Subject: Handling robot for frame shops, with track and gripper

Hello,

We are a foundry and machine shop that builds welding cells for small makers of trailers and vehicle chassis. Their welders still carry frames from fixture to fixture by hand. We want to offer them a six-axis robot arm with a gripper, running on a floor track. We expect to sell 200 a year.

The flange must carry 180 kg, gripper included, because customers will add heavier tools later. The wrist centre must reach at least 2,400 mm from the arm's upright axis, and the arm must turn half a turn each way to serve both sides. We need 3,500 mm of track travel at 1.2 m/s or more, and 110°/s at the base.

The first job is a 24 kg frame of 40 mm square tube, 2.1 m long. Its rails are 670 mm apart, centre to centre. It is picked up at four points: two pairs 1,480 mm apart, one pair 210 mm lower than the other. It must not drop if air or power fails. Existing tools fit an ISO 9409-1-160-6-M10 flange.

The halls are dusty and sometimes wet, so IP54. They have 400 V three-phase and air at 6 bar. Mean power should stay within 7 kW. The control cabinet stands apart. The track, with all that serves it, gets a floor strip of 7.5 by 1.8 m, and the whole may weigh 3,500 kg. People step across the track between shifts, so it must bear a person of 120 kg.

We aim at a works cost of €80,000 without the cabinet. We can't grind gear teeth, and our welding shop handles frames up to 3 m long.

Regards,
Product manager, welding cells

The designer's answer:

**Loads that follow from the brief**

The payload weighs 180 × 9.81 = 1,766 N. At 2,400 mm reach, with the shoulder 325 mm in front of the upright axis, it alone asks 3.7 kN m of the shoulder. The arm's own weight asks more than that again. The base sees an estimated 13.7 kN m of tilt at rest and 24 kN m at the shoulder's peak.

**Design decisions**

1. **Arm proportions.** The shoulder stands 325 mm out, the lower arm is 1,150 mm long, and the wrist lies 1,225 mm forward of the elbow and 300 mm above it. With the lower arm leaning 76°, the reach is 325 + 1,150 sin 76° + √(1,225² + 300²) = 2,702 mm.

2. **A gas balancer at the shoulder (J2).** Full reach asks an estimated 11,100 N m. A drive for all of it needs more than twice the 4,900 N m reducer, and a motor to match. A nitrogen spring pushes with up to 36 kN at a lever of 201 mm, which takes off 7.2 kN m. That serves both power and cost.

3. **Motors on the axis at J2 and J3.** Each drives a solid cycloidal reducer directly, with no gear stage between. J1 has a hollow reducer and its motor beside the axis, so that cables rise through an 80 mm bore.

4. **Wrist motors at the elbow.** J5's and J6's motors weigh 10 kg each. At the wrist they would add some 210 N m to J3 and widen the part that reaches into frames. Instead, two concentric shafts run through the forearm to bevel gears.

5. **What each drive gives.** Gears and reducers count at 88% efficiency, and the reducer's own rating caps the result. The motors give their rated torque up to 1,500 rpm, half their top speed.

| Axis | Ratio | Rated / peak | Asked |
|---|---|---|---|
| Track | 7, pinion radius 36 mm | 4.85 / 12.2 kN | moves about 1.7 t at 2.8 m/s² |
| J1 | 142 | 3,130 / 7,825 N m | inertia only |
| J2 | 156 | 4,800 / 12,250 N m | about 3,900 N m at full reach, 4,700 N m with the lower arm leaning 40° and the forearm stretched out |
| J3 | 144 | 4,430 / 12,250 N m | about 3,900 N m at rest |
| J4 | 96 | 970 / 2,430 N m | 180 kg at up to 0.53 m |
| J5 | 102.5 | 1,000 / 2,500 N m | 180 kg at up to 0.54 m |
| J6 | 64 | 600 / 1,500 N m | 180 kg at up to 0.34 m |

   J3's margin of 530 N m lets the load's centre lie 0.3 m beyond the flange. J2's is only about 100 N m at a lean of 40°, so a load that far out takes it past its rating there. Every motor has a spring brake, which closes when power fails.

6. **Iron arm, aluminium forearm.** Base, head, lower arm, elbow casing and wrist body are ductile iron. Aluminium has about 0.4 of its stiffness, so the same walls would bend some 2.4 times as far. Forearm, tilting housing and its covers are aluminium A356, because their weight hangs far from J2 and J3.

7. **Gears without grinding.** Teeth distort when they are hardened, and at 9 to 14 m/s they then need grinding, which the maker can't do. The servo spur gears are therefore 42CrMo4 bar, already quenched and tempered to 300 HB, and are hobbed last. Their flanks see an estimated 710 MPa at the peak, of 770 allowed. For an estimate, 8% in hand is too little: flanks and tooth roots must be calculated in full before release.

8. **Rack and pinion on the track.** A ball screw of 20 mm lead needs 3,600 rpm for 1.2 m/s, but a 40 mm screw over 3.5 m whips at a few hundred. A module 3 rack has no such limit. At 1.5 m/s the motor turns at 2,790 of its 3,000 rpm.

9. **A bed of hollow beams in two lengths.** A 40 mm plate bed about 1 m wide would weigh 1.6 t, almost half the allowance. Four 120 × 240 × 8 sections weigh about 430 kg. Each bed is 2,520 mm long, within the welding shop's 3 m. Bolted and dowelled lugs join the two.

10. **Ends of travel.** Two shock absorbers of 75 mm stroke stand at each track end. Each takes half of some 1,900 J of motion and 900 J from the drive, against a rating of 3,000 J. J1 needs a full turn between its limits, so a fixed block can't stop it. A loose lever swings 25° each way between two padded blocks. J2 and J3 have pads at both ends.

11. **A chain that bends both ways.** With the carriage at the rear, the cable chain's upper run is over 3 m long. I don't ask it to carry itself: it comes down onto shelves and rises again to the carriage. That bends it backward. Its 41 links therefore have stops both ways: radius 250 in the loop, 2,000 in the sag.

12. **Cables in the arm.** The base's connectors feed the J1 and J2 motors and two looms, which climb the lower arm to a junction box at the elbow. Each loom has its slack at the joint that it crosses. The gripper's air and signals run outside in a hose, where a tool change reaches them.

13. **Gripper.** An 80 mm aluminium extrusion carries two cross beams and four pneumatic toggle clamps. A plain cylinder lets go when air fails; a toggle past its centre holds. Once locked, each presses its pad with an estimated 2 kN, for a quarter of 24 kg. Pins in two clamps locate the frame, so one of its rails needs a hole and a slot, 10.2 mm wide.

14. **Walkable covers.** Folded 4 mm sheet closes the gap between the beams. Two 40 × 5 bars stand on edge under each cover. One bar alone under 1,177 N at mid-span sees 187 MPa. Its steel yields at 235, too near for a footfall, so the bars must be 50 mm high: 187 × (40/50)² = 120 MPa.

**Making 200 a year**

- Large castings: sand-cast. A few hundred parts don't pay for metal dies. Machined faces carry 3 mm of stock.
- J2's and J3's motor bores: finished in one set-up with their reducers' bores, in line within 0.03 mm.
- Track beams, pads and lugs: sawn. Foot and end plates: plasma-cut. The seats are milled after welding and stress relief.
- Tread covers, troughs and harness brackets: laser-cut and folded.
- Shafts: turned, with hobbed splines.
- Bought: motors, reducers, bevel pairs, balancer, rails, rack, chain, clamps, bearings and seals.

**Assembly and service**

1. Level, bolt and dowel the beds. Fit covers, rails, rack and troughs, then the carriage and its drive.
2. Join head, J1 reducer and base, and bolt them to the carriage.
3. Add the J2 reducer and motor, then the lower arm.
4. Fit the elbow casing with its motors, J5's drive tube, and the forearm over it.
5. Build the wrist on the bench and bolt it on.
6. Pin the balancer in empty and charge it afterwards. Bleed it before a pin is drawn.
7. Fit cables, chain and gripper.

Each axis has a gauge-pin hole for its zero. Grease ports are plugged and reached from outside.

**Check against the brief**

- Payload 180 kg with gripper: not shown, even at rest with the load's centre at the flange. J2 then needs 4,700 of its 4,800 N m, only 2% in hand on an estimate, so its torque must be measured. With the centre 0.3 m beyond it, J2 passes its rated torque while the lower arm leans about 40° and the forearm is stretched out: missed by 4,700 + 530 − 4,800 = 430 N m. The balancer needs a higher charge, which has to be worked out over J2's whole swing and for its bearings, then tested. J3 then carries 3,900 + 530 = 4,430 N m, all that it is rated for, and that on an estimate: its torque must be measured too. With 180 kg on top of the gripper, J3 would need 4,670 N m and be overloaded.
- Reach: met, 2,702 mm.
- Half a turn each way: met, ±180°.
- Track: met, 3,940 mm at 1.5 m/s.
- Base speed: met, 125°/s at 2,970 rpm.
- Frame and pick-up points: the clamps' places are met, 670 and 1,480 mm apart and 210 mm in height. The hole and slot are open: the buyer must be asked whether the frame can have them. Holding without air or power: to be tested.
- Flange: met, ISO 9409-1-160-6-M10.
- IP54: to be tested. Gaskets, lip seals and a split cable entry serve it.
- Supply: 400 V and 6 bar, met. Mean power of 7 kW: estimated, to be tested.
- Floor strip: met, about 6.6 × 1.63 m with the chain's loop at its farthest.
- Mass: met by estimate, 2,700 kg. A sum over the pieces comes nearer 3,100 kg, also under 3,500.
- Person on the covers: to be tested.
- Welded lengths: met, under 2.6 m.
- Cost: not costed. Parts and hours must be added up against the €80,000 before release. The balancer, sand castings, unground gears and stock sections serve it.

Weak spots, all of which stay open and must be settled before release:

- The chain's maker must confirm its stops for the shocks.
- J1's pads hold the drive's peak torque, but an unbraked overrun at full speed means repairs. Even then the lever must stop the arm with 180 kg; what it, its screw, the blocks and J2's bearings need for that has to be worked out.
- The side plate's friction joint at J5 has only a few per cent in hand. The load hangs from it, so a diamond-coated friction shim must go between the faces, and its grip be tested at J5's peak torque.
- The wrist axes have no hard stops. With the gripper's lines fitted, J4 and J6 must be held to ±210°, but the model still lets them turn ±360°. They need a safety-rated limit in the control, or stops.

**Open points**

The model that follows still lacks:

- J5's shim, a proven J1 stop, safe limits for J4 and J6 and the covers' higher bars: no release without them, for safety's sake.
- The gears' full calculation, the chain maker's word on its stops, the buyer's on the hole and slot, and the cost: no release without them either.
- The balancer's new charge and measured torques at J2 and J3: no release for 180 kg without them.

design.py (build123d, millimetres) builds the pieces and their assembly, and ends with product, the parts list, where each made piece names the folder of its shop programs. Its other words: bodies: what moves as one, the first standing still; joins: how the copies of a body hold; joints: a tree, each at 0 in the pose drawn; stops: copies that meet at the end of a range; loops: pins that close a linkage; couples: gears, screws, belts and cables; followers: pushed along until they touch; cables: drawn only; order: each copy with the way it comes from, and how far; show: about six seconds of the product at work; stands: false if it is held, hung or bolted down; mounted: what a wall, door or bench holds; pushed: stays until it is moved on; slings: cloth or cord fast to two bodies; yearly: how many are made in a year; spec: the ratings, loads, sizes and flows of such a product; drives: what moves each axis; tools: tool points with their payload; tolerances: datums, sizes and fits that matter, by piece. Part 1 of 7:

FILE: design.py
"""Six-axis handling robot, 180 kg, with a clamp gripper, on a covered floor track."""

import functools
import math
from bisect import bisect
from itertools import accumulate
from typing import NamedTuple

from build123d import *


# ---------------------------------------------------------------- axes
# In each link X points forward, Y to the robot's left and Z up.
SEAT_Z = 400  # the base's seat above the floor
SHOULDER_X, SHOULDER_Z = 325, 650
ARM_LENGTH = 1150
ELBOW_RISE = 300
FOREARM_REACH = 1225
FLANGE_REACH = 225
POSE = {"J1": -84, "J2": 0, "J3": 18, "J4": 0, "J5": 72, "J6": -102}
LIMITS = {"J1": (-180, 180), "J2": (-60, 76), "J3": (-90, 86), "J4": (-360, 360), "J5": (-130, 130), "J6": (-360, 360)}
PAYLOAD_KG = 180

FLOOR = Location()
BASE = Pos(0, 0, SEAT_Z)
HEAD = BASE * Rot(0, 0, POSE["J1"])
ARM = HEAD * Pos(SHOULDER_X, 0, SHOULDER_Z) * Rot(0, POSE["J2"], 0)
ELBOW = ARM * Pos(0, 0, ARM_LENGTH) * Rot(0, POSE["J3"], 0)
ROLL = ELBOW * Pos(0, 0, ELBOW_RISE)
FOREARM = ROLL * Rot(POSE["J4"], 0, 0)
NOSE = FOREARM * Pos(FOREARM_REACH, 0, 0)
WRIST = NOSE * Rot(0, POSE["J5"], 0)
TWIST = WRIST * Rot(POSE["J6"], 0, 0)
GRIP = TWIST * Pos(FLANGE_REACH, 0, 0) * Rot(0, -90, 0)

# ---------------------------------------------------------------- kinds of feature
WAYS = {"+X": (1, 0, 0), "-X": (-1, 0, 0), "+Y": (0, 1, 0), "-Y": (0, -1, 0), "+Z": (0, 0, 1), "-Z": (0, 0, -1)}
PITCH = {3: 0.5, 4: 0.7, 5: 0.8, 6: 1, 8: 1.25, 10: 1.5, 12: 1.75, 16: 2, 20: 2.5}
CLEARANCE = {3: 3.4, 4: 4.5, 5: 5.5, 6: 6.6, 8: 9, 10: 11, 12: 13.5, 16: 17.5, 20: 22}
COUNTERBORE = {6: 11, 8: 15, 10: 18, 12: 20, 16: 26, 20: 36}
CAP_HEAD = {3: (5.5, 2.5), 4: (7, 3), 5: (8.5, 4), 6: (10, 5), 8: (13, 6), 10: (16, 8), 12: (18, 10), 16: (24, 14), 20: (30, 17)}  # ISO 4762: head, socket
WASHERS = {6: (22, 2.5), 8: (28, 3), 10: (36, 5), 12: (45, 3)}  # on shaft ends: across, thick
PLAIN_WASHERS = {10: (10.5, 20, 2), 12: (13, 24, 2.5), 16: (17, 30, 3)}  # ISO 7089, 300 HV: bore, across, thick
NUTS = {8: (13, 6.8), 16: (24, 14.8)}  # ISO 4032: across, high
KEYS = {24: (8, 7, 4), 35: (10, 8, 5), 38: (6, 6, 3.5), 48: (10, 8, 5)}  # DIN 6885 by shaft: wide, high, sunk
BEARINGS = {"6903": (17, 30, 7), "6004": (20, 42, 12), "6908": (40, 62, 12), "6010": (50, 80, 16), "6912": (60, 85, 13)}
PATCH_CORNER = 10
STOCK = 3  # left on a casting's faces for machining
DRAFT = 1
LEAD_IN = 0.6
SHEET_BREAK, EDGE_BREAK = 0.25, 0.5  # on cut edges that a hand meets: of sheet and sections, and of plates and flanges
RIM_CHAMFER = STOCK + EDGE_BREAK  # cast on flanges and bosses, so that their machined faces run out into it
PRESS = 0.09  # interference of a gear or tube on its seat
TIGHT = 0.02  # interference of a bearing's ring; only one ring of a bearing is tight, and that bearing has C3 clearance
SLIP = 0.04  # play of a pilot
SNUG = 0.02  # play of a motor's or a reducer's h7 spigot, or of a trunnion, in its H7 bore
REGISTER = 0.2  # play of a link's large spigot
END_FLOAT = 0.1  # of a shaft between two ball bearings
LIP = 1.6  # a seal's lip is so much smaller than its shaft
SPLINE_PLAY, SLIDING_PLAY = 0.02, 0.04  # between the flanks: under a gear, and in a drive tube
NECK_CORNER = 1.5
CLOCKING_DOWEL = (10, 20)  # one beside each link's pilot
ZERO_PIN = 8  # a gauge pin passes through a reamed hole in both links when their axis stands at zero


class Holes(NamedTuple):
    """Like holes that enter at spots, on a face that looks along way. A mouth that a hand meets has its edge broken."""

    way: str
    spots: list
    d: float
    depth: float
    thread: float = 0
    pitch: float = 0
    sink: tuple = ()
    reamed: bool = False
    broken: bool = False

    @property
    def drill(self):
        return round(self.d - self.pitch + 0.001, 1)


class Seat(NamedTuple):
    """A round machined recess or face: its floor lies at centre and looks along way. A fitting bore has its lead-in at mouth above the floor."""

    way: str
    centre: tuple
    d: float
    depth: float
    bore: float = 0
    mouth: float = 0


class Groove(NamedTuple):
    """A straight cut with round ends, whose floor runs from a to b."""

    way: str
    a: tuple
    b: tuple
    width: float
    depth: float


class Patch(NamedTuple):
    """A milled rectangle with a cutter's corners."""

    way: str
    centre: tuple
    size: tuple
    depth: float = 5
    angle: float = 0


class Round(NamedTuple):
    """A turned shape along Z: (diameter, from, to) for each step, outside and inside."""

    outer: list
    inner: list = []
    chamfer: float = LEAD_IN


class Gear(NamedTuple):
    """Involute spur teeth; the backlash is one gear's share."""

    module: float
    teeth: int
    z0: float
    z1: float
    backlash: float = 0.08

    @property
    def radius(self):
        return self.module * self.teeth / 2

    @property
    def tip(self):
        return self.module * (self.teeth + 2)


class Recess(NamedTuple):
    """A turned groove round Z, in a shaft or a bore that is mouth across."""

    d: float
    z0: float
    z1: float
    mouth: float
    corner: float = 0


class Splines(NamedTuple):
    """Involute splines that centre on their flanks. Their teeth have 20 degrees and the full depth, and a neck lets the hob run out"""

    module: float
    count: int
    neck: float = 0
    run_out: float = 0
    play: float = SPLINE_PLAY

    @property
    def tip(self):
        return round(self.module * (self.count + 2), 2)

    @property
    def bore(self):
        return round(self.module * (self.count - 1), 2)

    def teeth(self, z0, z1):
        return Gear(self.module, self.count, *sorted((z0, z1)), self.play)

    def cuts(self, end, shoulder):
        """The neck and the teeth on a shaft's end."""
        last = shoulder + math.copysign(self.run_out, end - shoulder)
        return [Recess(self.neck, *sorted((last, shoulder)), self.tip, NECK_CORNER), self.teeth(end, last + math.copysign(NECK_CORNER, shoulder - end))]


class Bevels(NamedTuple):
    """A straight bevel pair at a right angle. Each pair of sizes is the pinion's and the wheel's; backs and fronts count from the apex."""

    module: float
    teeth: tuple
    width: float
    backs: tuple
    fronts: tuple


class Motor(NamedTuple):
    name: str
    kg: float
    rated: float
    peak: float
    length: float
    square: float = 180
    pilot: float = 114.3
    circle: float = 200
    screw: int = 12
    flange: float = 18
    shaft: float = 35
    reach: float = 80
    shoulder: float = 10
    end_screw: int = 12


class Reducer(NamedTuple):
    """Along Z from the face on which the case's flange seats, toward the output."""

    name: str
    kg: float
    ratio: float
    rated: float  # N m; it bears 2.5 times this in starting and stopping
    flange: tuple  # across, thick
    spigot: tuple  # across, long
    body: tuple  # across, end
    face: tuple  # across, at
    core: float
    sleeve: float
    case_ring: tuple  # count, circle, thread
    output_ring: tuple
    dowel_circle: float = 0  # if it isn't the output ring's
    zero_angle: float | None = None  # where the zero pin passes the case's flange
    front_bearing: float = 0.59  # where it begins, as a share of the working length


class Connector(NamedTuple):
    at: tuple
    window: tuple
    holes: tuple
    screw: int
    hood: tuple
    gland: float

    @property
    def spots(self):
        return [(a * self.holes[0] / 2, b * self.holes[1] / 2, 0) for a in (-1, 1) for b in (-1, 1)]


class TwinClamp(NamedTuple):
    """DIN 3015-3, with rubber inserts for two cables and one screw between them."""

    size: tuple
    pitch: float
    cables: tuple
    screw: int


def facing(way, at=(0, 0, 0)):
    return Plane(origin=at, x_dir=(0, 1, 0) if WAYS[way][0] else (1, 0, 0), z_dir=WAYS[way])


def shifted(spots, way, by):
    return [tuple(Vector(s) + Vector(WAYS[way]) * by) for s in spots]


def polar(radius, degrees):
    return radius * math.cos(math.radians(degrees)), radius * math.sin(math.radians(degrees))


def ring(way, centre, count, circle, start=None):
    start = 180 / count if start is None else start
    return [tuple(facing(way, centre).from_local_coords(polar(circle / 2, start + 360 * k / count))) for k in range(count)]


def tapped(way, spots, size, thread):
    return Holes(way, spots, size, thread + math.ceil(2.5 * PITCH[size]), thread, PITCH[size])


def clear(way, spots, size, depth, sunk=0):
    return Holes(way, spots, CLEARANCE[size], depth + 1, sink=(COUNTERBORE[size], sunk) if sunk else ())


def reamed(way, spots, d, depth):
    return Holes(way, spots, d, depth, reamed=True)


def deburred(holes):
    return holes._replace(broken=True)


def clocking(way, centre, circle):
    return reamed(way, ring(way, centre, 1, circle, 180), CLOCKING_DOWEL[0], CLOCKING_DOWEL[1] / 2 + 1)


def output_dowel(reducer, way, centre):
    return clocking(way, centre, reducer.dowel_circle or reducer.output_ring[1])


def zero_hole(reducer, way, centre, depth, turn=0):
    return reamed(way, ring(way, centre, 1, reducer.case_ring[1], reducer.zero_angle + turn), ZERO_PIN, depth)


def port(way, spots, wall):
    """Grease ports M10 x 1, through a wall."""
    return Holes(way, spots, 10, wall + 5, wall + 2, 1)


def keyseat(shaft, z0, z1):
    wide, _, sunk = KEYS[shaft]
    return Groove("+X", (shaft / 2 - sunk, 0, z0 + wide / 2), (shaft / 2 - sunk, 0, z1 - wide / 2), wide, sunk + 1)


def key_top(shaft):
    _, high, sunk = KEYS[shaft]
    return shaft / 2 - sunk + high


def keyway(shaft):
    """Width of the keyway in a hub, and its floor from the axis."""
    return KEYS[shaft][0], key_top(shaft) + 0.3


# ---------------------------------------------------------------- bought drives
# The motors give their rated torque up to 1,500 rpm.
BIG_MOTOR = Motor("AC servo motor 4.4 kW, 28.4 N m, 3000 rpm at most, with 24 V brake 44 N m and absolute encoder", 24, 28.4, 71.6, 210)
SHOULDER_MOTOR = Motor("AC servo motor 5.5 kW, 35 N m, 3000 rpm at most, with 24 V brake 72 N m and absolute encoder", 29, 35, 102, 212)
WRIST_MOTOR = Motor("AC servo motor 1.8 kW, 11.5 N m, 3000 rpm at most, with 24 V brake 20 N m and absolute encoder", 10, 11.5, 28.7, 195, 130, 110, 145, 8, 12, 24, 55, 10, 10)
MOTOR_PILOT_LENGTH = 5
MOTOR_SECTIONS = (0.6, 0.82)  # where the brake and the encoder begin, as shares of the length
PLUGS = {"Power": (28, 1, 22, 38), "Encoder": (18, 1, 16, 30)}  # angled plugs: thread, pitch, height of the bend, reach from it
SOCKET_THREAD = 8
# The reducers are built to the robot maker's order: torque and size are those of the series, ratios and bolt circles his own.
LARGE_REDUCER = Reducer("cycloidal reducer of the RV-500N size, ratio 144", 57, 144, 4900, (325, 24), (270, 10), (276, 114), (230, 124), 230, 56, (16, 300, 12), (16, 176, 16))
REDUCERS = {
    "J1": Reducer("hollow cycloidal reducer of the RV-320C size, ratio 35.6", 80, 35.6, 3130, (440, 30), (380, 38), (380, 50), (310, 63), 310, 120, (16, 414, 12), (12, 250, 16)),
    # The balancer tilts J2's bearings with up to 6,800 N m at rest, and with 14,000 when J1 gives its peak. A long case sets them 105 apart, back to back.
    "J2": LARGE_REDUCER._replace(name="cycloidal reducer, ratio 156, long case with tapered roller main bearings for 16,000 N m of tilt", kg=66, ratio=156, body=(276, 140), face=(230, 150), front_bearing=0.76),
    "J3": LARGE_REDUCER,
    # Forearm, wrist and payload tilt J4's bearings with 2,500 to 3,000 N m at rest.
    "J4": Reducer("hollow cycloidal reducer, ratio 36.75, with roller main bearings for 5,700 N m of tilt", 28, 36.75, 1470, (286, 22), (240, 12), (244, 50), (228, 74), 200, 70, (16, 266, 8), (12, 206, 10), zero_angle=90),
    "J5": Reducer("cycloidal reducer of the RV-100N size, ratio 41", 12, 41, 1000, (208, 18), (156, 8), (172, 55), (140, 62), 140, 32, (12, 190, 8), (10, 104, 12), zero_angle=0),
    "J6": Reducer("cycloidal reducer of the RV-60N size, ratio 41", 8, 41, 600, (190, 16), (148, 8), (156, 39), (128, 44), 128, 28, (8, 172, 8), (14, 82, 8), 108, 225),
}
EFFICIENCY = 0.88
CORD, CORD_GROOVE = 3, (4, 2.3)  # O-rings on the reducers' spigots and output faces; the groove's width and depth
# O-rings lie in a groove under the large motors' flanges, and under the wrist motors' pilots: bore, cord, and their middle from the flange.
MOTOR_RINGS = {"Main": (126, CORD, CORD_GROOVE[1] / 2), "Wrist": (105, 2.5, MOTOR_PILOT_LENGTH + 1)}
# J2's and J3's motors carry their reducers' input gears, so each motor's bore is finished in one set-up with its reducer's, about the same centre.
# Both are too wide for the boring head, and are jig-ground
COAXIAL = 0.03
# Liquid gasket seals the gear cover, the socket plate, the trunnions' and the input sleeve's flanges and the grease plugs' threads
RUNNING = 0.1  # play between the fixed and the moving part of a bought unit
BEVEL_SPLINES, CROSS_SPLINES, TUBE_SPLINES = Splines(0.6, 26, 14, 9), Splines(0.6, 31, 17, 9), Splines(0.8, 47, 35.5, 10, SLIDING_PLAY)
INNER_TUBE_SPLINES = BEVEL_SPLINES._replace(play=SLIDING_PLAY)
WHEEL_SPLINES, TRACK_SPLINES = Splines(0.8, 25), Splines(1.25, 30)  # on the bought reducers' shafts
LOOM_CLAMP, LINE_CLAMP = TwinClamp((67, 30, 40), 36, (20, 14), 8), TwinClamp((36, 30, 28), 20, (10, 8), 6)
LOOM_TURN = 60  # the clamp under J3 leans forward by this, and the one over it back
BRACKET, BRACKET_SHEET, HARNESS_REACH, ELBOW_REACH = (64, 40), 6, 112, 182  # the clamps' brackets: foot and width; the clamp's height on them
BRACKET_HOLES = clear("+Z", [(x, 0, BRACKET_SHEET) for x in (32, 52)], 6, BRACKET_SHEET)
# The pads bear a drive's peak torque at under half their thickness; they are changed after a crash at speed.
BUFFER, BUFFER_GRIP, BUFFER_LEVER, BUFFER_ANGLE = (30, 100, 20), 3, 201, 30
BUFFER_HOLES = clear("+Z", [(0, y, BUFFER[2]) for y in (-35, 35)], 6, BUFFER[2], BUFFER[2] - BUFFER_GRIP)


def motor_groove(way, centre):
    (wide, deep), middle = CORD_GROOVE, sum(MOTOR_RINGS["Main"][:2])
    return Seat(way, shifted([centre], way, -deep)[0], middle + wide, deep, middle - wide)


def carried(place, holes):
    """Where a fitting's holes meet the face on which it stands."""
    return [tuple((place * Pos(x, y, 0)).position) for x, y, _ in holes.spots]


# ---------------------------------------------------------------- track
# The bed is two welded lengths that are bolted end to end. Each is stress-relieved, and its seats and lugs are milled after that.
# Each stands on a foot of its own at the joint. They are levelled and bolted in line, and then the lugs are reamed together and dowelled.
TRACK_X, TRACK_Y, BED = -35, -1600, 2520
TRACK_FRONT, TRACK_REAR, BED_YS = TRACK_Y - BED, TRACK_Y + BED, (TRACK_Y - BED / 2, TRACK_Y + BED / 2)
FOOT, FOOT_X, FOOT_COUNT, FOOT_PITCH, ANCHOR_XS = (1500, 200, 20), -150, 6, 930, (-230, 700)
FOOT_YS = [TRACK_Y + FOOT_PITCH * (k - (FOOT_COUNT - 1) / 2) for k in range(FOOT_COUNT)]
BEAM, BEAM_WALL, BEAM_SPREAD = (120, 240), 8, 460
BEAM_TOP = FOOT[2] + BEAM[1]
BED_LUG, BED_DOWEL, BED_DOWEL_OVER = (60, 200, 30), (16, 50), 0.015  # the dowels are m6, and are driven into both lugs
BED_LUG_HOLES = clear("+Z", [(0, y, BED_LUG[2]) for y in (-76, 0, 76)], 16, BED_LUG[2])
BED_DOWEL_HOLES = reamed("+Z", [(0, y, BED_LUG[2]) for y in (-38, 38)], BED_DOWEL[0], BED_LUG[2] + 4)
JOINT_FOOT = (1080, 140)
JOINT_ANCHOR_HOLES = clear("+Z", [(s * 345, 0, FOOT[2]) for s in (-1, 1)], 20, FOOT[2])
JOINT_LEVELLING_TAPS = tapped("+Z", [(s * 295, 0, FOOT[2]) for s in (-1, 1)], 20, FOOT[2] + 5)
RAIL_PAD, RAIL_SPREAD, RAIL_SHOULDER = (50, 40), 482, 6
RAIL, RAIL_Z, RAIL_PITCH, RAIL_SUNK = (45, 38), BEAM_TOP + RAIL_PAD[1] - RAIL_SHOULDER, 210, 17  # size 45 profile rail; every second screw
RAIL_XS = [TRACK_X - RAIL_SPREAD, TRACK_X + RAIL_SPREAD]
PAD_YS = [RAIL_PITCH * (k + 0.5) - BED / 2 for k in range(BED // RAIL_PITCH)]
RAIL_YS = [bed + y for bed in BED_YS for y in PAD_YS]
BLOCK, BLOCK_Y, BLOCK_HOLES = (86, 140, 70), 315, 60  # the slim, high block of size 45, tapped M10 x 17
BLOCK_SPOTS = [(x, y, RAIL_Z) for x in RAIL_XS for y in (-BLOCK_Y, BLOCK_Y)]
TRACK_GEAR = Gear(3, 24, 0, 34, 0.1)
RACK_PAD, RACK_SEAT, RACK_LEDGE = (70, 20), 16, 8  # the bar; what milling leaves of its thickness and under the rack
RACK, RACK_X, RACK_Z, RACK_PITCH_LINE = 29, TRACK_X + BEAM_SPREAD + BEAM[0] / 2 + RACK_SEAT, 222, 26
RACK_FLANGE, RACK_SCREW_Z, RACK_EDGE, RACK_PITCH = 12, RACK_Z - 32, 12, 140
RACK_YS = [RACK_PITCH * (k + 0.5) - BED / 2 for k in range(BED // RACK_PITCH)]
RAIL_PAD_AT, RACK_PAD_AT = ((RAIL_PAD[0] - RAIL[0]) / 2, RAIL_SHOULDER - RAIL_PAD[1] / 2), (RACK_EDGE + RACK_LEDGE - RACK_PAD[0] / 2, RACK_PAD[1] / 2 - RACK_SEAT)  # the bars' middles
# Rails and rack lie against their shoulders; the carriage is set across its blocks for the pinion's backlash
TREAD, TREAD_COUNT, TREAD_SHEET, TREAD_LIP = (856, 836, 88), 6, 4, 26
TREAD_YS = [2 * BED / TREAD_COUNT * (k - (TREAD_COUNT - 1) / 2) for k in range(TREAD_COUNT)]
TREAD_SCREW_X, TREAD_SCREW_Y = TREAD[0] / 2 + 16, 340
TREAD_RIB, TREAD_RIB_Y = (820, 5, 40), 300  # the covers are walked on; two flat bars are stitch-welded under each, on edge
END_PLATE, END_BUFFER, END_BUFFER_Z = (140, 430, 40), (45, 120, 75), 382  # the absorber: across, reach, stroke
END_FLANGE = (90, 60, 12)
END_SPOTS = [(TRACK_X + side * BEAM_SPREAD, y, 0) for y in (TRACK_FRONT, TRACK_REAR) for side in (-1, 1)]
CHAIN_X, CHAIN, CHAIN_LINK = -735, (230, 76), 110
TROUGH, TROUGH_SHEET = (270, FOOT_PITCH - 4, 150), 2
TROUGH_YS = [(a + b) / 2 for a, b in zip(FOOT_YS, FOOT_YS[1:])]
RUNOUT_PITCH, RUNOUT_FOOT = 750, (400, 140)  # the chain's loop moves half as far as the carriage, and so past the track's front end
RUNOUT, RUNOUT_YS = RUNOUT_PITCH - 4, [FOOT_YS[0] - RUNOUT_PITCH * (k + 0.5) for k in range(2)]
TROUGH_SCREWS, RUNOUT_SCREWS = ([(x, s * (length / 2 - 43), TROUGH_SHEET) for x in (-124, 124) for s in (-1, 1)] for length in (TROUGH[1], RUNOUT))
RUNOUT_FOOT_HOLES = [Holes("+Z", [(s * 170, 0, FOOT[2]) for s in (-1, 1)], CLEARANCE[12], FOOT[2] + 1), tapped("+Z", [(x, math.copysign(RUNOUT_PITCH / 2, y) - y, FOOT[2]) for x, y, _ in RUNOUT_SCREWS], 6, 12)]
ANCHOR_HOLES = clear("+Z", [(x, y, FOOT[2]) for x in ANCHOR_XS for y in (-60, 60)], 20, FOOT[2])
LEVELLING_TAPS = tapped("+Z", [(x, 0, FOOT[2]) for x in ANCHOR_XS], 20, FOOT[2] + 5)
FOOT_TAPS = tapped("+Z", [(CHAIN_X - FOOT_X + x, FOOT_PITCH / 2 * math.copysign(1, y) - y, FOOT[2]) for x, y, _ in TROUGH_SCREWS], 6, 12)
RACK_TAPS = tapped("+Z", [(0, y, 0) for y in RACK_YS], 8, RACK_SEAT + 3)
BEAM_TREAD_TAPS = tapped("+Z", [(TREAD_SCREW_X - BEAM_SPREAD, y - BED / 2 + s * TREAD_SCREW_Y, BEAM[1] / 2) for y in TREAD_YS if y > 0 for s in (-1, 1)], 6, BEAM_WALL + 2)
PAD_TAPS = tapped("+Z", [(0, y, 0) for y in PAD_YS], 12, 22)
TREAD_HOLES = [(a * TREAD_SCREW_X, b * TREAD_SCREW_Y, TREAD_SHEET) for a in (-1, 1) for b in (-1, 1)]
END_BORE = Holes("+Z", [(0, END_BUFFER_Z - FOOT[2], END_PLATE[2])], END_BUFFER[0] + 5, END_PLATE[2] + 1)
END_SCREWS = [(a * 35, b * 20, END_FLANGE[2]) for a in (-1, 1) for b in (-1, 1)]
END_TAPS = tapped("+Z", [(x, END_BORE.spots[0][1] + y, END_PLATE[2]) for x, y, _ in END_SCREWS], 8, 16)

# ---------------------------------------------------------------- carriage, from the base's seat
CARRIAGE, CARRIAGE_X, CARRIAGE_TOP = (1250, 860, 40), 65, 2  # the seats are milled so far into the plate's faces
CARRIAGE_UNDER = CARRIAGE_TOP - CARRIAGE[2]
TRAVEL = (TRACK_FRONT + END_BUFFER[1] + CARRIAGE[1] / 2, TRACK_REAR - END_BUFFER[1] - CARRIAGE[1] / 2)
DRIVE_AT = (RACK_X + RACK_PITCH_LINE + TRACK_GEAR.radius, -120, 0)
GEARBOX_RATIO, GEARBOX_PILOT, GEARBOX_HEIGHT, GEARBOX_CIRCLE = 7, 90, 98, 165
TRACK_PINION_Z = RACK_Z - TRACK_GEAR.z1 / 2 - SEAT_Z
TRACK_PINION = Round([(TRACK_GEAR.tip, TRACK_GEAR.z0, TRACK_GEAR.z1)], [(TRACK_SPLINES.bore, TRACK_GEAR.z0, TRACK_GEAR.z1)])
HOOD, HOOD_AT, HOOD_SHEET, HOOD_RADIUS, HOOD_LIP = (280, 440, 318), (520, -75, CARRIAGE_TOP), 2, 24, 28
HOOD_ARCH, HOOD_INSET = (84, 62), 4
HOOD_HOLES = [(a * (HOOD[0] / 2 + 17), b * 160, HOOD_SHEET) for a in (-1, 1) for b in (-1, 1)]
GUARD_AT, GUARD_SHEET, GUARD_LIP = (RACK_X + RACK + 8, -228, CARRIAGE_UNDER), 4, 50
GUARD_OUTLINE = [(0, 0), (0, 165), (80, 165), (80, 58), (122, 58), (122, 0)]  # across, down
GUARD_HOLES = [(x, 34, -GUARD_SHEET) for x in (25, 97)]
CHAIN_ARM, CHAIN_ARM_AT = (80, 60, 360, 5), (-670, -200, CARRIAGE_TOP)  # wide, high, long, wall
CHAIN_ARM_HOLES = clear("-Z", [(x, 0, 0) for x in (130, 160)], 10, CHAIN_ARM[3])
CHAIN_ARM_ACCESS = Holes("+Z", shifted(CHAIN_ARM_HOLES.spots, "+Z", CHAIN_ARM[1]), 20, CHAIN_ARM[3] + 1)
STAND, STAND_SHEET = (200, 110, 140), 6
STAND_AT = (CHAIN_X, CHAIN_ARM_AT[1] - CHAIN_ARM[0] / 2 - 14, CARRIAGE_TOP + CHAIN_ARM[1])
CHAIN_SCREWS = [(x, 70) for x in (-70, 70)]
STAND_HOLES = clear("+Z", [(x, y, STAND[2]) for x, y in CHAIN_SCREWS], 8, STAND_SHEET)
CHAIN_END = (CHAIN_X, STAND_AT[1], SEAT_Z + STAND_AT[2] + STAND[2])
# Every link is of the reverse-bend kind, with a stop each way: the loop stands on the forward stops, and the upper run hangs on the reverse ones
CHAIN_RADIUS, CHAIN_REVERSE_RADIUS, CHAIN_LINKS = 250, 2000, 41
CHAIN_FIXED_Y, CHAIN_TONGUE = FOOT_YS[1], 6
# Behind the chain's fixed end, shelves as high as its lower run carry the upper run. The supply lines lie under them, and leave at the trough's rear end
SHELF_LIP, SHELF_ACCESS = 16, 20
BLOCK_SCREWS = [(x + a * BLOCK_HOLES / 2, y + b * BLOCK_HOLES / 2, CARRIAGE_TOP) for x, y, _ in BLOCK_SPOTS for a in (-1, 1) for b in (-1, 1)]
GEARBOX_SEAT = Seat("+Z", (*DRIVE_AT[:2], CARRIAGE_UNDER - 0.5), GEARBOX_PILOT + SLIP, 1 - CARRIAGE_UNDER, 0, 0.5 - CARRIAGE_UNDER)
TRACK_ZERO = deburred(reamed("+Z", [(RACK_X - RACK_SEAT / 2, 220, CARRIAGE_TOP)], ZERO_PIN, CARRIAGE[2] + 3))
RACK_PAD_ZERO = reamed("-X", [(RACK_EDGE + RACK_LEDGE - RACK_PAD[0], TRACK_ZERO.spots[0][1] - BED_YS[1], -RACK_SEAT / 2)], ZERO_PIN, 20)

# ---------------------------------------------------------------- base
PLATE, PLATE_RELIEF = (600, 550, 35), (210, 10)
DRUM_R, DRUM_WALL, DRUM_TOP, DRUM_ROOF = 250, 17, 205, 172
ROOF_UNDER, ROOF_HAUNCH = DRUM_ROOF - STOCK, 12  # the roof carries the arm's tilting moment at its full thickness from the reducer's seat to the wall
BOX_REAR, BOX_FRONT, BOX_TOP, BOX_WALL = -440, -290, 255, 18
TUNNEL_WIDTH, FRONT_BOSS, STOP_BLOCK = 300, (285, 110, 190), (86, 70, 292)
TUNNEL_FLOOR, TUNNEL_CEILING = 40, 180
FRONT_BOSS_WALL = 20  # the boss is cored out from the drum
STOP_BLOCK_AT, J1_ZERO_AT = (-305, 92), (-250, 138)
# A lug on the head swings the stop lever against a pad on either block, so that J1 stops just past half a turn each way.
# A pad takes the drive's peak torque and some 300 J; after a harder overrun the pads, the lever and its screw are changed.
# Wherever the lever stands, the lug meets it with a flank and pushes it aside.
LEVER, LEVER_AT, LEVER_TAIL, LEVER_PIVOT, LEVER_BOSS, LEVER_SWING = (179, 35, 25), (-380, 0, BOX_TOP + 8), 25, 20, 56, 25
LEVER_HOLE = Holes("+Z", [(0, 0, LEVER[2])], LEVER_PIVOT, LEVER[2] + 4, reamed=True)
LEVER_TAP = tapped("+Z", [LEVER_AT], 16, LEVER_AT[2] - BOX_TOP + BOX_WALL + 4)
LEVER_SCREW_THREAD = 22
LEVER_BUFFER, LEVER_BUFFER_REACH = (30, 70, 20), 101
LEVER_BUFFER_HOLES = BUFFER_HOLES._replace(spots=[(0, y, LEVER_BUFFER[2]) for y in (-16, 16)])
WAYS |= {f"{name} block": (*polar(1, side * (LEVER_SWING - 90)), 0) for name, side in (("right", -1), ("left", 1))}
BLOCK_BUFFERS = [Pos(LEVER_AT) * Rot(0, 0, side * LEVER_SWING) * Pos(LEVER_BUFFER_REACH, side * (LEVER[1] / 2 + LEVER_BUFFER[2]), LEVER[2] / 2) * Rot(side * 90, 0, 90) for side in (-1, 1)]
BLOCK_SEATS = [Patch("+Z", (*tuple((pad * Pos(0, 0, 20)).position)[:2], BOX_TOP + 3), (120, 40), STOP_BLOCK[2] - BOX_TOP, side * LEVER_SWING) for pad, side in zip(BLOCK_BUFFERS, (-1, 1))]
BLOCK_BUFFER_TAPS = [tapped(way, carried(pad, LEVER_BUFFER_HOLES), 6, 15) for way, pad in zip(("right block", "left block"), BLOCK_BUFFERS)]
J1_Z = 262  # where the head seats on the reducer
J1_FACE = J1_Z - REDUCERS["J1"].face[1]
TUBE_D = 90
BASE_BOLTS = [(a * x, b * y, PLATE[2]) for x, y in ((218, 240), (256, 205)) for a in (-1, 1) for b in (-1, 1)]
# The box is shut to IP54: by the gasket behind, and by a wall with a cable entry frame in front; a plug drains its floor.
# What comes down the cable tube stays in the drum, which holds only sheathed cables, and runs out between the feet
ENTRY, ENTRY_AT, ENTRY_WINDOW, PARTITION = (180, 70, 17), (-262, 32, 112), (152, 46), 14
ENTRY_CABLES = {  # across, up, thickness
    "power loom": (62, 0, 20), "signal loom": (26, 0, 14), "J2 power": (-6, -11, 14), "J1 power": (-28, -11, 12),
    "air": (-6, 11, 10), "J2 encoder": (-28, 11, 8), "J1 encoder": (-50, 11, 8), "user": (-50, -11, 8),
}
ENTRY_TAPS = tapped("-X", [(ENTRY_AT[0], ENTRY_AT[1] + a * 83, ENTRY_AT[2] + b * 27) for a in (-1, 1) for b in (-1, 1)], 5, 9)
BOX_DRAIN = port("-Z", [(-370, -60, PLATE_RELIEF[1])], BOX_WALL)
PANEL_SHEET, GASKET, PANEL_Z = 4, 2, (PLATE_RELIEF[1] + BOX_TOP) / 2
PANEL = (PLATE[1] - 4, BOX_TOP - PLATE_RELIEF[1] - 4)
PANEL_SCREWS = [(a * y, b * 112, 0) for y in (53, 158, 264) for a in (-1, 1) for b in (-1, 1)] + [(a * 264, 0, 0) for a in (-1, 1)]
BASE_SEATS = [
    Seat("+Z", (0, 0, J1_FACE), REDUCERS["J1"].face[0] + REGISTER, 10, 190, DRUM_TOP - J1_FACE),
    Seat("+Z", (0, 0, DRUM_ROOF - 5), TUBE_D, 35, 50, J1_FACE - DRUM_ROOF + 2),
    Seat("-Z", (0, 0, DRUM_ROOF), 290, 5, 60),
    Seat("+Z", LEVER_AT, LEVER_BOSS + 6, 5),
]
BASE_FEET = [Patch("-Z", (a * 204, b * 190, 0), (204, 180)) for a in (-1, 1) for b in (-1, 1)]
BASE_HOLES = [
    clear("+Z", BASE_BOLTS, 20, PLATE[2], 2),
    clear("+Z", ring("+Z", (0, 0, J1_FACE), *REDUCERS["J1"].output_ring[:2]), 16, J1_FACE - DRUM_ROOF),
]
BASE_TOOLING = Holes("+Z", [(a * 88, b * 260, PLATE[2]) for a in (-1, 1) for b in (-1, 1)], 8, PLATE[2] - PLATE_RELIEF[1] + 1, broken=True)
BASE_DOWEL = (16, 50)
BASE_DOWEL_HOLES = reamed("+Z", [(160, s * 248, PLATE[2]) for s in (-1, 1)], BASE_DOWEL[0], PLATE[2] + 4)
BASE_ZERO = deburred(reamed("+Z", [(*J1_ZERO_AT, STOP_BLOCK[2])], ZERO_PIN, 20))
BASE_CLOCKING = output_dowel(REDUCERS["J1"], "+Z", (0, 0, J1_FACE))
BOX_TOP_TAPS = tapped("+Z", [(x, -215, BOX_TOP) for x in (-400, -340)], 6, 10)
CARRIAGE_SEATS = [
    *[foot._replace(way="+Z") for foot in BASE_FEET],
    Patch("+Z", DRIVE_AT, (150, 150)),
    *[Patch("-Z", (x, y, z + BLOCK[2] - SEAT_Z), (BLOCK[0] + 20, BLOCK[1])) for x, y, z in BLOCK_SPOTS],
]
CARRIAGE_HOLES = [
    deburred(clear("+Z", BLOCK_SCREWS, 10, CARRIAGE[2], 11)),
    deburred(clear("-Z", ring("-Z", (*DRIVE_AT[:2], CARRIAGE_UNDER), 4, GEARBOX_CIRCLE), 10, CARRIAGE[2], 11)),
    tapped("+Z", [(x, y, 0) for x, y, _ in BASE_BOLTS], 20, CARRIAGE[2] + 5),
    tapped("+Z", [(HOOD_AT[0] + x, HOOD_AT[1] + y, CARRIAGE_TOP) for x, y, _ in HOOD_HOLES], 6, 14),
    tapped("+Z", [(CHAIN_ARM_AT[0] + x, *CHAIN_ARM_AT[1:]) for x, _, _ in CHAIN_ARM_HOLES.spots], 10, 24),
    tapped("-Z", [(GUARD_AT[0] + x, GUARD_AT[1] + y, GUARD_AT[2]) for x, y, _ in GUARD_HOLES], 6, 16),
    tapped("+Z", [(-520, -80, CARRIAGE_TOP)], 6, 14),  # the earth screw
    reamed("+Z", [(x, y, 0) for x, y, _ in BASE_DOWEL_HOLES.spots], BASE_DOWEL[0], CARRIAGE[2] + 3),
    TRACK_ZERO,
]
CARRIAGE_TOOLING = Holes("+Z", [(x, y, CARRIAGE_TOP) for x in (-400, 640) for y in (-380, 380)], 8, CARRIAGE[2] + 1, broken=True)
BASE_PANEL_TAPS = tapped("-X", [(BOX_REAR, y, PANEL_Z + z) for y, z, _ in PANEL_SCREWS], 6, 14)
BASE_EARTH_TAP = tapped("+Z", [(-160, -245, PLATE[2])], 6, 13)
CABLE_TUBE = Round([(98, DRUM_ROOF - 6, DRUM_ROOF), (TUBE_D + PRESS, DRUM_ROOF, J1_FACE), (TUBE_D - 2, J1_FACE, 394)], [(80, DRUM_ROOF - 6, 394)], 1)
# On the connector plate: X across (the robot's left is -X), Y up, Z out of the box.
POWER_CONNECTOR = Connector((-175, -22, PANEL_SHEET), (82, 120), (70, 148), 6, (90, 132), 50)  # size 48B
SIGNAL_CONNECTOR = Connector((-30, -35, PANEL_SHEET), (36, 82), (32, 104), 4, (45, 94), 32)  # size 16B
POWER_TAPS, SIGNAL_TAPS = (tapped("+Z", [tuple(Vector(c.at) + Vector(spot)) for spot in c.spots], c.screw, PANEL_SHEET + 2) for c in (POWER_CONNECTOR, SIGNAL_CONNECTOR))
AIR_INLET = Holes("+Z", [(-195, 90, PANEL_SHEET), (-162, 78, PANEL_SHEET)], 16, PANEL_SHEET + 6, PANEL_SHEET + 2, 1)  # the second is capped
PLATE_BRACKET = Location(facing("-Z", (-76, 0, 0))) * Rot(0, 0, -90)
PLATE_BRACKET_TAPS = tapped("-Z", carried(PLATE_BRACKET, BRACKET_HOLES), 6, PANEL_SHEET + 2)
BOARD, BOARD_AT, BOARD_HOLES, STANDOFF = (80, 50, 1.6), (150, 40), (70, 40), 10
BOARD_SPOTS = [(a * BOARD_HOLES[0] / 2, b * BOARD_HOLES[1] / 2, 0) for a in (-1, 1) for b in (-1, 1)]
STANDOFF_HOLES = Holes("+Z", [(BOARD_AT[0] + x, BOARD_AT[1] + y, PANEL_SHEET) for x, y, _ in BOARD_SPOTS], 4.2, PANEL_SHEET + 1)
BATTERY, BATTERY_AT, BATTERY_EARS = (62, 54, 18), (150, -45, 0), 78
BATTERY_TAPS = tapped("+Z", [(BATTERY_AT[0] + a * BATTERY_EARS / 2, BATTERY_AT[1], PANEL_SHEET) for a in (-1, 1)], 4, PANEL_SHEET + 2)

# ---------------------------------------------------------------- head
NECK_R, CHAMBER_R, CHAMBER_TOP = 222, 187, 364
NECK_LUG = (265, 56, 326)  # reach, width, top
DECK_BOTTOM, DECK_TOP, DECK_PLATE, DECK_SKIRT = 330, 390, 22, 16
DECK_OUTLINE = [(-264, -150), (-192, -228), (222, -228), (290, -150), (290, 150), (222, 230), (-192, 230), (-264, 150)]
EAR_REAR, EAR_FRONT, EAR_THICK, EAR_END, EAR_BOLTS, EAR_Z = -200, 230, 46, 316, (262, 296), 358
CHIN_X, CHIN_Y, CHIN_TOP, LEDGE_Y, LEDGE_TOP = (190, 492), (-182, 228), 462, -76, 400
SHOULDER = (SHOULDER_X, 0, SHOULDER_Z)
SHELL_Y, SHELL_WALL, CUP_R = 92, 15, 156
SHELL_LEVELS = [(SHELL_Y, 202, 0), (130, 199, 4), (166, 191, 12), (196, 181, 34), (215, 173, 66), (226, 167, 118)]  # Y, radius at the shoulder, inset of the back
SHELL_BACK = [(140, 800, 0.45), (0, 722, 0.9), (-100, 618, 1), (-152, 500, 1), (-158, 376, 1)]  # X, Z, share of the inset
SHELL_FOCUS, SHELL_CABLE_AT, SHELL_CABLE_D = (150, 376), (130, 445), 56
SHELL_FIN, SHELL_FIN_THICK = [(226, 818), (422, 812), (422, 876), (282, 876)], 20
SHELL_FIN_HOLE = Holes("+Y", [(386, SHELL_Y + SHELL_FIN_THICK, 858)], 12, SHELL_FIN_THICK + 1, broken=True)
DECK_PAD, DECK_PAD_SPOTS = (50, 24, 4), [(DECK_OUTLINE[0][0], s * 108, 348) for s in (-1, 1)]
J2_Y, J2_MOTOR_Y, MOTOR_WALL = 128, 174, 29
MOTOR_THREAD = 18  # the holes for J2's and J3's motors end blind in the wall, before the grease
J1_GEAR, J1_PINION_GEAR = Gear(2.5, 96, 0, 26), Gear(2.5, 24, 40, 80.5)
J1_MOTOR_ANGLE, J1_MOTOR_Z, J1_GEAR_Z = 205, 398, 318
J1_MOTOR_AT = (*polar(J1_GEAR.radius + J1_PINION_GEAR.radius, J1_MOTOR_ANGLE), J1_MOTOR_Z)
J1_GEAR_BLANK = Round([(J1_GEAR.tip, J1_GEAR.z0, J1_GEAR.z1)], [(108 + SLIP, J1_GEAR.z0, J1_GEAR.z1)])
J1_GEAR_HOLES = clear("+Z", ring("+Z", (0, 0, J1_GEAR.z1), 6, 132), 8, J1_GEAR.z1)
J1_PINION = Round([(48, BIG_MOTOR.shoulder, J1_PINION_GEAR.z0), (J1_PINION_GEAR.tip, *J1_PINION_GEAR[2:4])], [(BIG_MOTOR.shaft, BIG_MOTOR.shoulder, J1_PINION_GEAR.z1)])
TUBE_SEAL = (TUBE_D - 2, 110, 12)
BALANCER_Y, BALANCER_DROP, BALANCER_RISE, EYE, BALANCER_D, ROD_D = -128, 225, 920, (76, 44), 100, 56
PIVOT_Z, PIN_D, PIN_LENGTH, LUG_R = SHOULDER_Z - BALANCER_DROP, 40, 96, 37
LUG_FACE, LUG_GAP = -177, 50
BALANCER_PIN = Round([(PIN_D - SLIP, 0, PIN_LENGTH), (58, PIN_LENGTH, PIN_LENGTH + 8)], [(CLEARANCE[10], 0, PIN_LENGTH + 8)], 1)  # a screw draws it onto its bore's floor
SADDLE_Y, SADDLE_R = 8, 180  # a saddle under the arm's hub carries J2's pads
HEAD_BUFFERS = [Pos(SHOULDER) * Rot(0, -side * BUFFER_ANGLE, 0) * Pos(0, SADDLE_Y, -BUFFER_LEVER) * Rot(0, side * 90, 0) for side in (-1, 1)]
WAYS |= {f"{name} saddle": (side * along, 0, up) for name, side in (("rear", -1), ("front", 1)) for along, up in [polar(1, BUFFER_ANGLE)]}
DECK_BRACKET, DECK_HOLDER_AT, HOLDER_HOLES = Pos(60, 0, DECK_TOP), (65, -110, DECK_TOP), 90
J2_BORES = [  # for the reducer and for its motor
    Seat("-Y", (SHOULDER_X, J2_Y + 12, SHOULDER_Z), REDUCERS["J2"].spigot[0], 13, 230, 12),
    Seat("-Y", (SHOULDER_X, J2_MOTOR_Y + 1, SHOULDER_Z), BIG_MOTOR.pilot, MOTOR_WALL + 2, 70, MOTOR_WALL + 1),
]
HEAD_SEATS = [
    Seat("-Z", (0, 0, J1_Z), 2 * NECK_R + 12, 5, 360),
    Seat("-Z", (0, 0, J1_Z + 42), REDUCERS["J1"].spigot[0], 43, 340, 42),
    Patch("+Z", J1_MOTOR_AT, (188, 188), angle=J1_MOTOR_ANGLE),
    Seat("+Z", (*J1_MOTOR_AT[:2], J1_MOTOR_Z - 8), BIG_MOTOR.pilot, 9, 60, 8),
    motor_groove("+Z", J1_MOTOR_AT),
    Seat("+Z", (0, 0, DECK_TOP - TUBE_SEAL[2]), TUBE_SEAL[1], 22, 70, TUBE_SEAL[2]),
    Seat("-Y", (SHOULDER_X, J2_Y, SHOULDER_Z), 332, 38, 256),
    *J2_BORES,
    Seat("-Y", (SHOULDER_X, LUG_FACE, PIVOT_Z), 62, 8),
    Seat("-Y", (SHOULDER_X, LUG_FACE - 1 + PIN_LENGTH, PIVOT_Z), PIN_D, PIN_LENGTH, 0, PIN_LENGTH - 1),
    Patch("+Y", (SHOULDER_X, J2_MOTOR_Y, SHOULDER_Z), (186, 186)),
    motor_groove("+Y", (SHOULDER_X, J2_MOTOR_Y, SHOULDER_Z)),
]
EAR_PADS = [Groove(way, (x, y, DECK_BOTTOM - 4), (x, y, DECK_TOP + 4), 20, EAR_END - abs(y) + 1) for x in (EAR_REAR - 10, EAR_FRONT + 10) for way, y in (("-Y", -240), ("+Y", 240))]
J1_MOTOR_TAPS = tapped("+Z", ring("+Z", J1_MOTOR_AT, 4, BIG_MOTOR.circle, J1_MOTOR_ANGLE + 45), 12, 20)
HEAD_HOLES = [
    tapped("-Z", ring("-Z", (0, 0, J1_Z), *REDUCERS["J1"].case_ring[:2]), 12, 24),
    J1_MOTOR_TAPS,
    tapped("-Y", ring("-Y", (SHOULDER_X, J2_Y, SHOULDER_Z), *REDUCERS["J2"].case_ring[:2]), 12, 24),
    tapped("+Y", ring("+Y", (SHOULDER_X, J2_MOTOR_Y, SHOULDER_Z), 4, BIG_MOTOR.circle), 12, MOTOR_THREAD),
]
J1_PORTS = port("+Z", [(120, -50, DECK_TOP), (20, -165, DECK_TOP)], DECK_TOP - CHAMBER_TOP)
J2_PORTS = port("+Y", ring("+Y", (SHOULDER_X, J2_MOTOR_Y, SHOULDER_Z), 2, 212, 0), MOTOR_WALL)
HEAD_TOOLING = Holes("+Z", [(-200, 150, DECK_TOP), (150, -195, DECK_TOP)], 8, DECK_PLATE + 1, broken=True)
EAR_TAPS = [tapped(way, [(x, s * y, EAR_Z) for s in (-1, 1) for y in EAR_BOLTS], 16, 32) for way, x in (("-X", EAR_REAR), ("+X", EAR_FRONT))]
HEAD_BUFFER_TAPS = [tapped(way, carried(place, BUFFER_HOLES), 6, 15) for way, place in zip(("rear saddle", "front saddle"), HEAD_BUFFERS)]
HEAD_PIN_TAP = tapped("-Y", [(SHOULDER_X, LUG_FACE - 1 + PIN_LENGTH, PIVOT_Z)], 10, 19)
DECK_BRACKET_TAPS = tapped("+Z", carried(DECK_BRACKET, BRACKET_HOLES), 6, 12)
DECK_HOLDER_TAPS = tapped("+Z", [(DECK_HOLDER_AT[0] + s * HOLDER_HOLES / 2, *DECK_HOLDER_AT[1:]) for s in (-1, 1)], 8, 14)

SHELL_TAP = tapped("+Y", [(27, SHELL_LEVELS[-1][0], 433)], 8, 9)  # for the user's fittings
CHIN_ROOF = CHIN_TOP - 24
HEAD_ZEROS = [deburred(reamed("+Z", [(*J1_ZERO_AT, DECK_TOP)], ZERO_PIN, DECK_TOP - DECK_BOTTOM + 3)), reamed("-Z", [(SHOULDER_X, -20, CHIN_ROOF)], ZERO_PIN, 36)]
# A fork bracket, in its own X (outward from the head's middle) and Y (up from the base's seat).
FORK_FRAME, FORK_WINDOW, FORK_CENTRE, FORK_THICK, FORK_WEB = (212, 126), (166, 82), (456, 482), 54, 24
FORK_OUTLINE = [(244, 330), (380, 328), (484, 342), (552, 428), (362, 428), (326, 388), (244, 388)]
FORK_LOOP, FORK_EYE = (495, 567, 40, 23), (408, 370, 34)
FORK_HOLES = clear("+Z", [(y, EAR_Z, FORK_WEB / 2) for y in EAR_BOLTS], 16, FORK_WEB)
FORK_PADS = [Patch(way, (278, EAR_Z, s * FORK_WEB / 2), (88, 84)) for way, s in (("+Z", 1), ("-Z", -1))]

# ---------------------------------------------------------------- lower arm, from the shoulder axis
ARM_WALL = 12
ARM_ROWS = [  # along, rear, front, right, left, fullness
    (0, -165, 165, -68, 84, 5, 0), (170, -160, 162, -71, 85, 4.2, 0), (400, -148, 152, -72, 84, 3.4, 0), (700, -137, 139, -72, 80, 3.2, 0),
    (860, -135, 135, -66, 68, 3.3, 0), (970, -143, 143, -59, 55, 3.8, 0), (ARM_LENGTH, -162, 162, -56, 53, 5, 0),
]
LOWER_HUB = (170, -74, 88, J2_Y - REDUCERS["J2"].face[1], -54)  # radius, right, left, seat of the reducer, seat of the screws
J3_Y, J3_MOTOR_Y = 108, 154
UPPER_HUB = (168, -62, 58, J3_Y - REDUCERS["J3"].face[1], -44)
HUBS = [(0, LOWER_HUB, REDUCERS["J2"]), (ARM_LENGTH, UPPER_HUB, REDUCERS["J3"])]
HATCH_Z, HATCH_Y, HATCH_D, HATCH_SHEET = 700, 67, 150, 3
HATCH_SCREWS = (4, 130)
PIN_BOSS_Y, PIN_BOSS_D = -104, 84
PIN_FLOOR_Y = BALANCER_Y - EYE[1] / 2 - 1 + PIN_LENGTH
HARNESS_WINDOWS, HARNESS_WINDOW_D = [(-154, 330), (-138, 880)], 70  # X, Z
HOLDER_AT, HOLDER_REACH, HOSE_D = (-122, -76, 690), 160, 52
STOP_OVERRUN, STOP_SQUEEZE = 2, 4  # degrees past a limit until a pad is met, and from there until it is crushed
ARM_CLAMP_TAPS = [tapped("+Y", [(0, -44, HATCH_Z)], 8, 16), tapped("-Y", [(-75, -82, 1000)], 8, 16)]  # behind the hatch and under the elbow
ARM_CLAMP_TURNS = (180, -LOOM_TURN)
J3_ZERO_AT, ZERO_BOSS = (-112, -178), 28  # from the elbow axis
HUB_LUG_ANGLE = -62
ARM_SEATS = [
    *[Seat("+Y", (0, hub[3], z), r.face[0] + REGISTER, 10, r.output_ring[1] - 50, 6) for z, hub, r in HUBS],
    *[Seat("-Y", (0, hub[4], z), r.output_ring[1] + 34, 5, r.output_ring[1] - 50) for z, hub, r in HUBS],
    Seat("+Y", (0, HATCH_Y, HATCH_Z), HATCH_D, 20, 100),
    Patch("-Y", HOLDER_AT, (44, 134)),
    Seat("-Y", (0, PIN_BOSS_Y, BALANCER_RISE), PIN_BOSS_D + 10, 5),
    Seat("-Y", (0, PIN_FLOOR_Y, BALANCER_RISE), PIN_D, PIN_FLOOR_Y - PIN_BOSS_Y + 1, 0, PIN_FLOOR_Y - PIN_BOSS_Y),
]
ARM_HOLES = [clear("-Y", ring("-Y", (0, hub[4], z), *r.output_ring[:2]), 16, hub[3] - hub[4]) for z, hub, r in HUBS]
ARM_PORTS = [port("-Y", ring("-Y", (0, hub[4], z), 2, 80, 0), hub[3] - hub[4] - 4) for z, hub, _ in HUBS]
HATCH_TAPS = tapped("+Y", ring("+Y", (0, HATCH_Y, HATCH_Z), *HATCH_SCREWS), 6, 11)
HOLDER_TAPS = tapped("-Y", [(HOLDER_AT[0], HOLDER_AT[1], HOLDER_AT[2] + s * HOLDER_HOLES / 2) for s in (-1, 1)], 8, 16)
ARM_PIN_TAP = tapped("-Y", [(0, PIN_FLOOR_Y, BALANCER_RISE)], 10, 19)
ARM_SIDE_TAPS = tapped("+Y", [(50, 83, z) for z in (460, 480)], 5, 7)  # for the user's fittings
ARM_DOWELS = [output_dowel(r, "+Y", (0, hub[3], z)) for z, hub, r in HUBS]
ARM_ZEROS = [reamed("-Z", [(0, HEAD_ZEROS[1].spots[0][1], -LOWER_HUB[0])], ZERO_PIN, 20), deburred(reamed("+Y", [(J3_ZERO_AT[0], 63, ARM_LENGTH + J3_ZERO_AT[1])], ZERO_PIN, 16))]

# ---------------------------------------------------------------- elbow casing, from the elbow axis
ELBOW_R, ELBOW_Y, ELBOW_RIM, ELBOW_CUP_R = 190, 62, 215, 170
GEARCASE_R, GEARCASE_X, J4_X, J6_MOTOR_X, GEARCASE_WALL, POCKET_END = 133, 235, 350, 195, 17, 327
GEARCASE_FLANGE = (144, 26)  # radius, thick
# The neck from the elbow to the gear case is a closed box, and flares into a haunch under the case
WEB_OUTLINE, WEB_Y, WEB_CORNER = [(105, -135), (268, 8), (326, 100), (338, 270), (241, 270), (241, 222), (40, 172)], (76, 199), 24
WEB_ROOM, WEB_WALL, WEB_FILLET = [(188, -40), (256, 18), (310, 105), (318, 212), (266, 212), (88, 167), (165, 105), (194, 30)], 16, 10
HAUNCH_X, HAUNCH_Z, HAUNCH_FILLET = 236, 148, 22
WEB_WINDOWS, WEB_WINDOW_D = {"-Y": (178, WEB_Y[0], 150), "+Y": (226, WEB_Y[1], 74)}, 42  # the core's prints leave by them; a grommet and the socket plate shut them
LIFTING_BOSS, LIFTING_AT = (64, 44), (288, 0, ELBOW_RISE + 165)
J4_GEAR, J4_PINION_GEAR = Gear(2.5, 84, 0, 22), Gear(2.5, 32, 49, 75)
J5_GEAR, J5_PINION_GEAR = Gear(2.5, 72, 5, 22), Gear(2.5, 36, 21, 47)
J4_MOTOR_ANGLE, J4_GEAR_X, J5_GEAR_X = 155, 286, 258
J4_MOTOR_YZ = polar(J4_GEAR.radius + J4_PINION_GEAR.radius, J4_MOTOR_ANGLE)
J4_MOTOR_AT = (GEARCASE_X, J4_MOTOR_YZ[0], ELBOW_RISE + J4_MOTOR_YZ[1])
J5_MOTOR_AT = (GEARCASE_X, J5_GEAR.radius + J5_PINION_GEAR.radius, ELBOW_RISE)
J6_MOTOR_AT = (J6_MOTOR_X, 0, ELBOW_RISE)
WRIST_MOTOR_SPOTS = [J4_MOTOR_AT, J5_MOTOR_AT, J6_MOTOR_AT]
# Three of the motors' screws stand over the gear chamber. Bosses inside it keep their holes blind, and J5's gear is stepped to pass them
SCREW_BOSS = (22, 7)  # across, high
SCREW_BOSS_SPOTS = [(x, y, z) for at in WRIST_MOTOR_SPOTS[:2] for x, y, z in ring("-X", at, 4, WRIST_MOTOR.circle) if math.hypot(y, z - ELBOW_RISE) < REDUCERS["J4"].spigot[0] / 2]
J4_GEAR_BLANK = Round([(J4_GEAR.tip, J4_GEAR.z0, J4_GEAR.z1)], [(62 + SLIP, J4_GEAR.z0, J4_GEAR.z1)])
J4_GEAR_HOLES = clear("-Z", ring("-Z", (0, 0, 0), 6, 84), 6, J4_GEAR.z1, 7)
J4_PINION = Round([(44, WRIST_MOTOR.shoulder, J4_PINION_GEAR.z0), (J4_PINION_GEAR.tip, *J4_PINION_GEAR[2:4])], [(WRIST_MOTOR.shaft, WRIST_MOTOR.shoulder, J4_PINION_GEAR.z1)])
J5_PINION_END = WRIST_MOTOR.reach + 0.5
J5_PINION = Round([(44, WRIST_MOTOR.shoulder, J5_PINION_GEAR.z0), (J5_PINION_GEAR.tip, *J5_PINION_GEAR[2:4]), (44, J5_PINION_GEAR.z1, J5_PINION_END)], [(WRIST_MOTOR.shaft, WRIST_MOTOR.shoulder, J5_PINION_END)])
J5_GEAR_BLANK = Round([(120, 0, J5_GEAR.z0), (J5_GEAR.tip, J5_GEAR.z0, J5_GEAR.z1)], [(48, 0, J5_GEAR.z1)])
FOREARM_X = J4_X + REDUCERS["J4"].face[1]
HUB_X = GEARCASE_X + GEARCASE_WALL - BEARINGS["6010"][2]
HUB_BEARING_X = FOREARM_X - BEARINGS["6908"][2] - 0.2  # the forearm seats on the reducer, not on the bearing
HUB_SEALS = {"Rear": (50, 72, 8), "Front": (45, 58, 7)}  # shaft, seat, width
HUB_SEAL_XS = (HUB_X - 1 - HUB_SEALS["Rear"][2], HUB_BEARING_X - 1 - HUB_SEALS["Front"][2])
HUB_ENDS, COUPLING_SHOULDER, COUPLING_END = (HUB_SEAL_XS[0] - 2, 458), 257, 293
J5_HUB = Round(
    [(50 + TIGHT / 2, HUB_ENDS[0], 252), (56, 252, J5_GEAR_X), (48 + PRESS, J5_GEAR_X, 281), (45, 281, HUB_BEARING_X), (40, HUB_BEARING_X, FOREARM_X), (TUBE_SPLINES.tip, FOREARM_X, HUB_ENDS[1])],
    [(40, HUB_ENDS[0], COUPLING_SHOULDER + 2), (28, COUPLING_SHOULDER + 2, HUB_ENDS[1])],
)
J5_HUB_KEY, J5_HUB_SPLINES = keyseat(48, 261, 279), TUBE_SPLINES.cuts(HUB_ENDS[1], FOREARM_X)
# The coupling is a keyed clamp hub that slides onto the motor's shaft by hand. Its keyway ends in a groove for the chips.
# Opposite the key its collar is slit, and parted from the hub as far as the axis; a screw draws the slit shut
COUPLING_MOUTH, COUPLING_COLLAR, COUPLING_FLOOR = J6_MOTOR_X + WRIST_MOTOR.shoulder, (56, 222), 251  # the collar: across, end
J6_COUPLING = Round(
    [(COUPLING_COLLAR[0], COUPLING_MOUTH, COUPLING_COLLAR[1]), (38, COUPLING_COLLAR[1], COUPLING_SHOULDER), (INNER_TUBE_SPLINES.tip, COUPLING_SHOULDER, COUPLING_END)],
    [(WRIST_MOTOR.shaft + SNUG, COUPLING_MOUTH, COUPLING_FLOOR), (0, COUPLING_FLOOR, COUPLING_END)],
)
COUPLING_RUN_OUT = 19  # a hob of 36 stays clear of the hub's shoulder
J6_COUPLING_GROOVE = Recess(32, COUPLING_FLOOR - 4, COUPLING_FLOOR, WRIST_MOTOR.shaft)
J6_COUPLING_SPLINES = INNER_TUBE_SPLINES._replace(run_out=COUPLING_RUN_OUT).cuts(COUPLING_END, COUPLING_SHOULDER)
COUPLING_SLIT, COUPLING_SCREW_AT = 2, (-19.5, 7, (COUPLING_MOUTH + COUPLING_COLLAR[1]) / 2)
J6_COUPLING_SEAT = Groove("+Y", *shifted([COUPLING_SCREW_AT], "-X", 14), COUPLING_SCREW_AT, COUNTERBORE[6], 18)
J6_COUPLING_HOLE = clear("+Y", [COUPLING_SCREW_AT], 6, COUPLING_SCREW_AT[1] - COUPLING_SLIT / 2)
J6_COUPLING_TAP = tapped("+Y", [COUPLING_SCREW_AT], 6, 32)
JUNCTION, JUNCTION_AT, JUNCTION_FOOT = (110, 150, 80), (-212, 104, 200), (88, 24)  # the foot's screws: down, to each side
CLAMP_PAD_AT = (286, -208, ELBOW_RISE + 26)
SOCKET_PAD, SOCKET_Y, SOCKET_SHEET = [(196, 42), (268, 42), (312, 116), (316, 250), (252, 250), (246, 194), (180, 128)], WEB_Y[1] + 3, 3
SOCKET_SPOTS = [(276, SOCKET_Y, 205), (280, SOCKET_Y, 160), (260, SOCKET_Y, 110)]
SOCKET_SCREW_SPOTS = [(x, SOCKET_Y, z) for x, z in ((258, 54), (196, 124), (300, 124), (284, 238))]
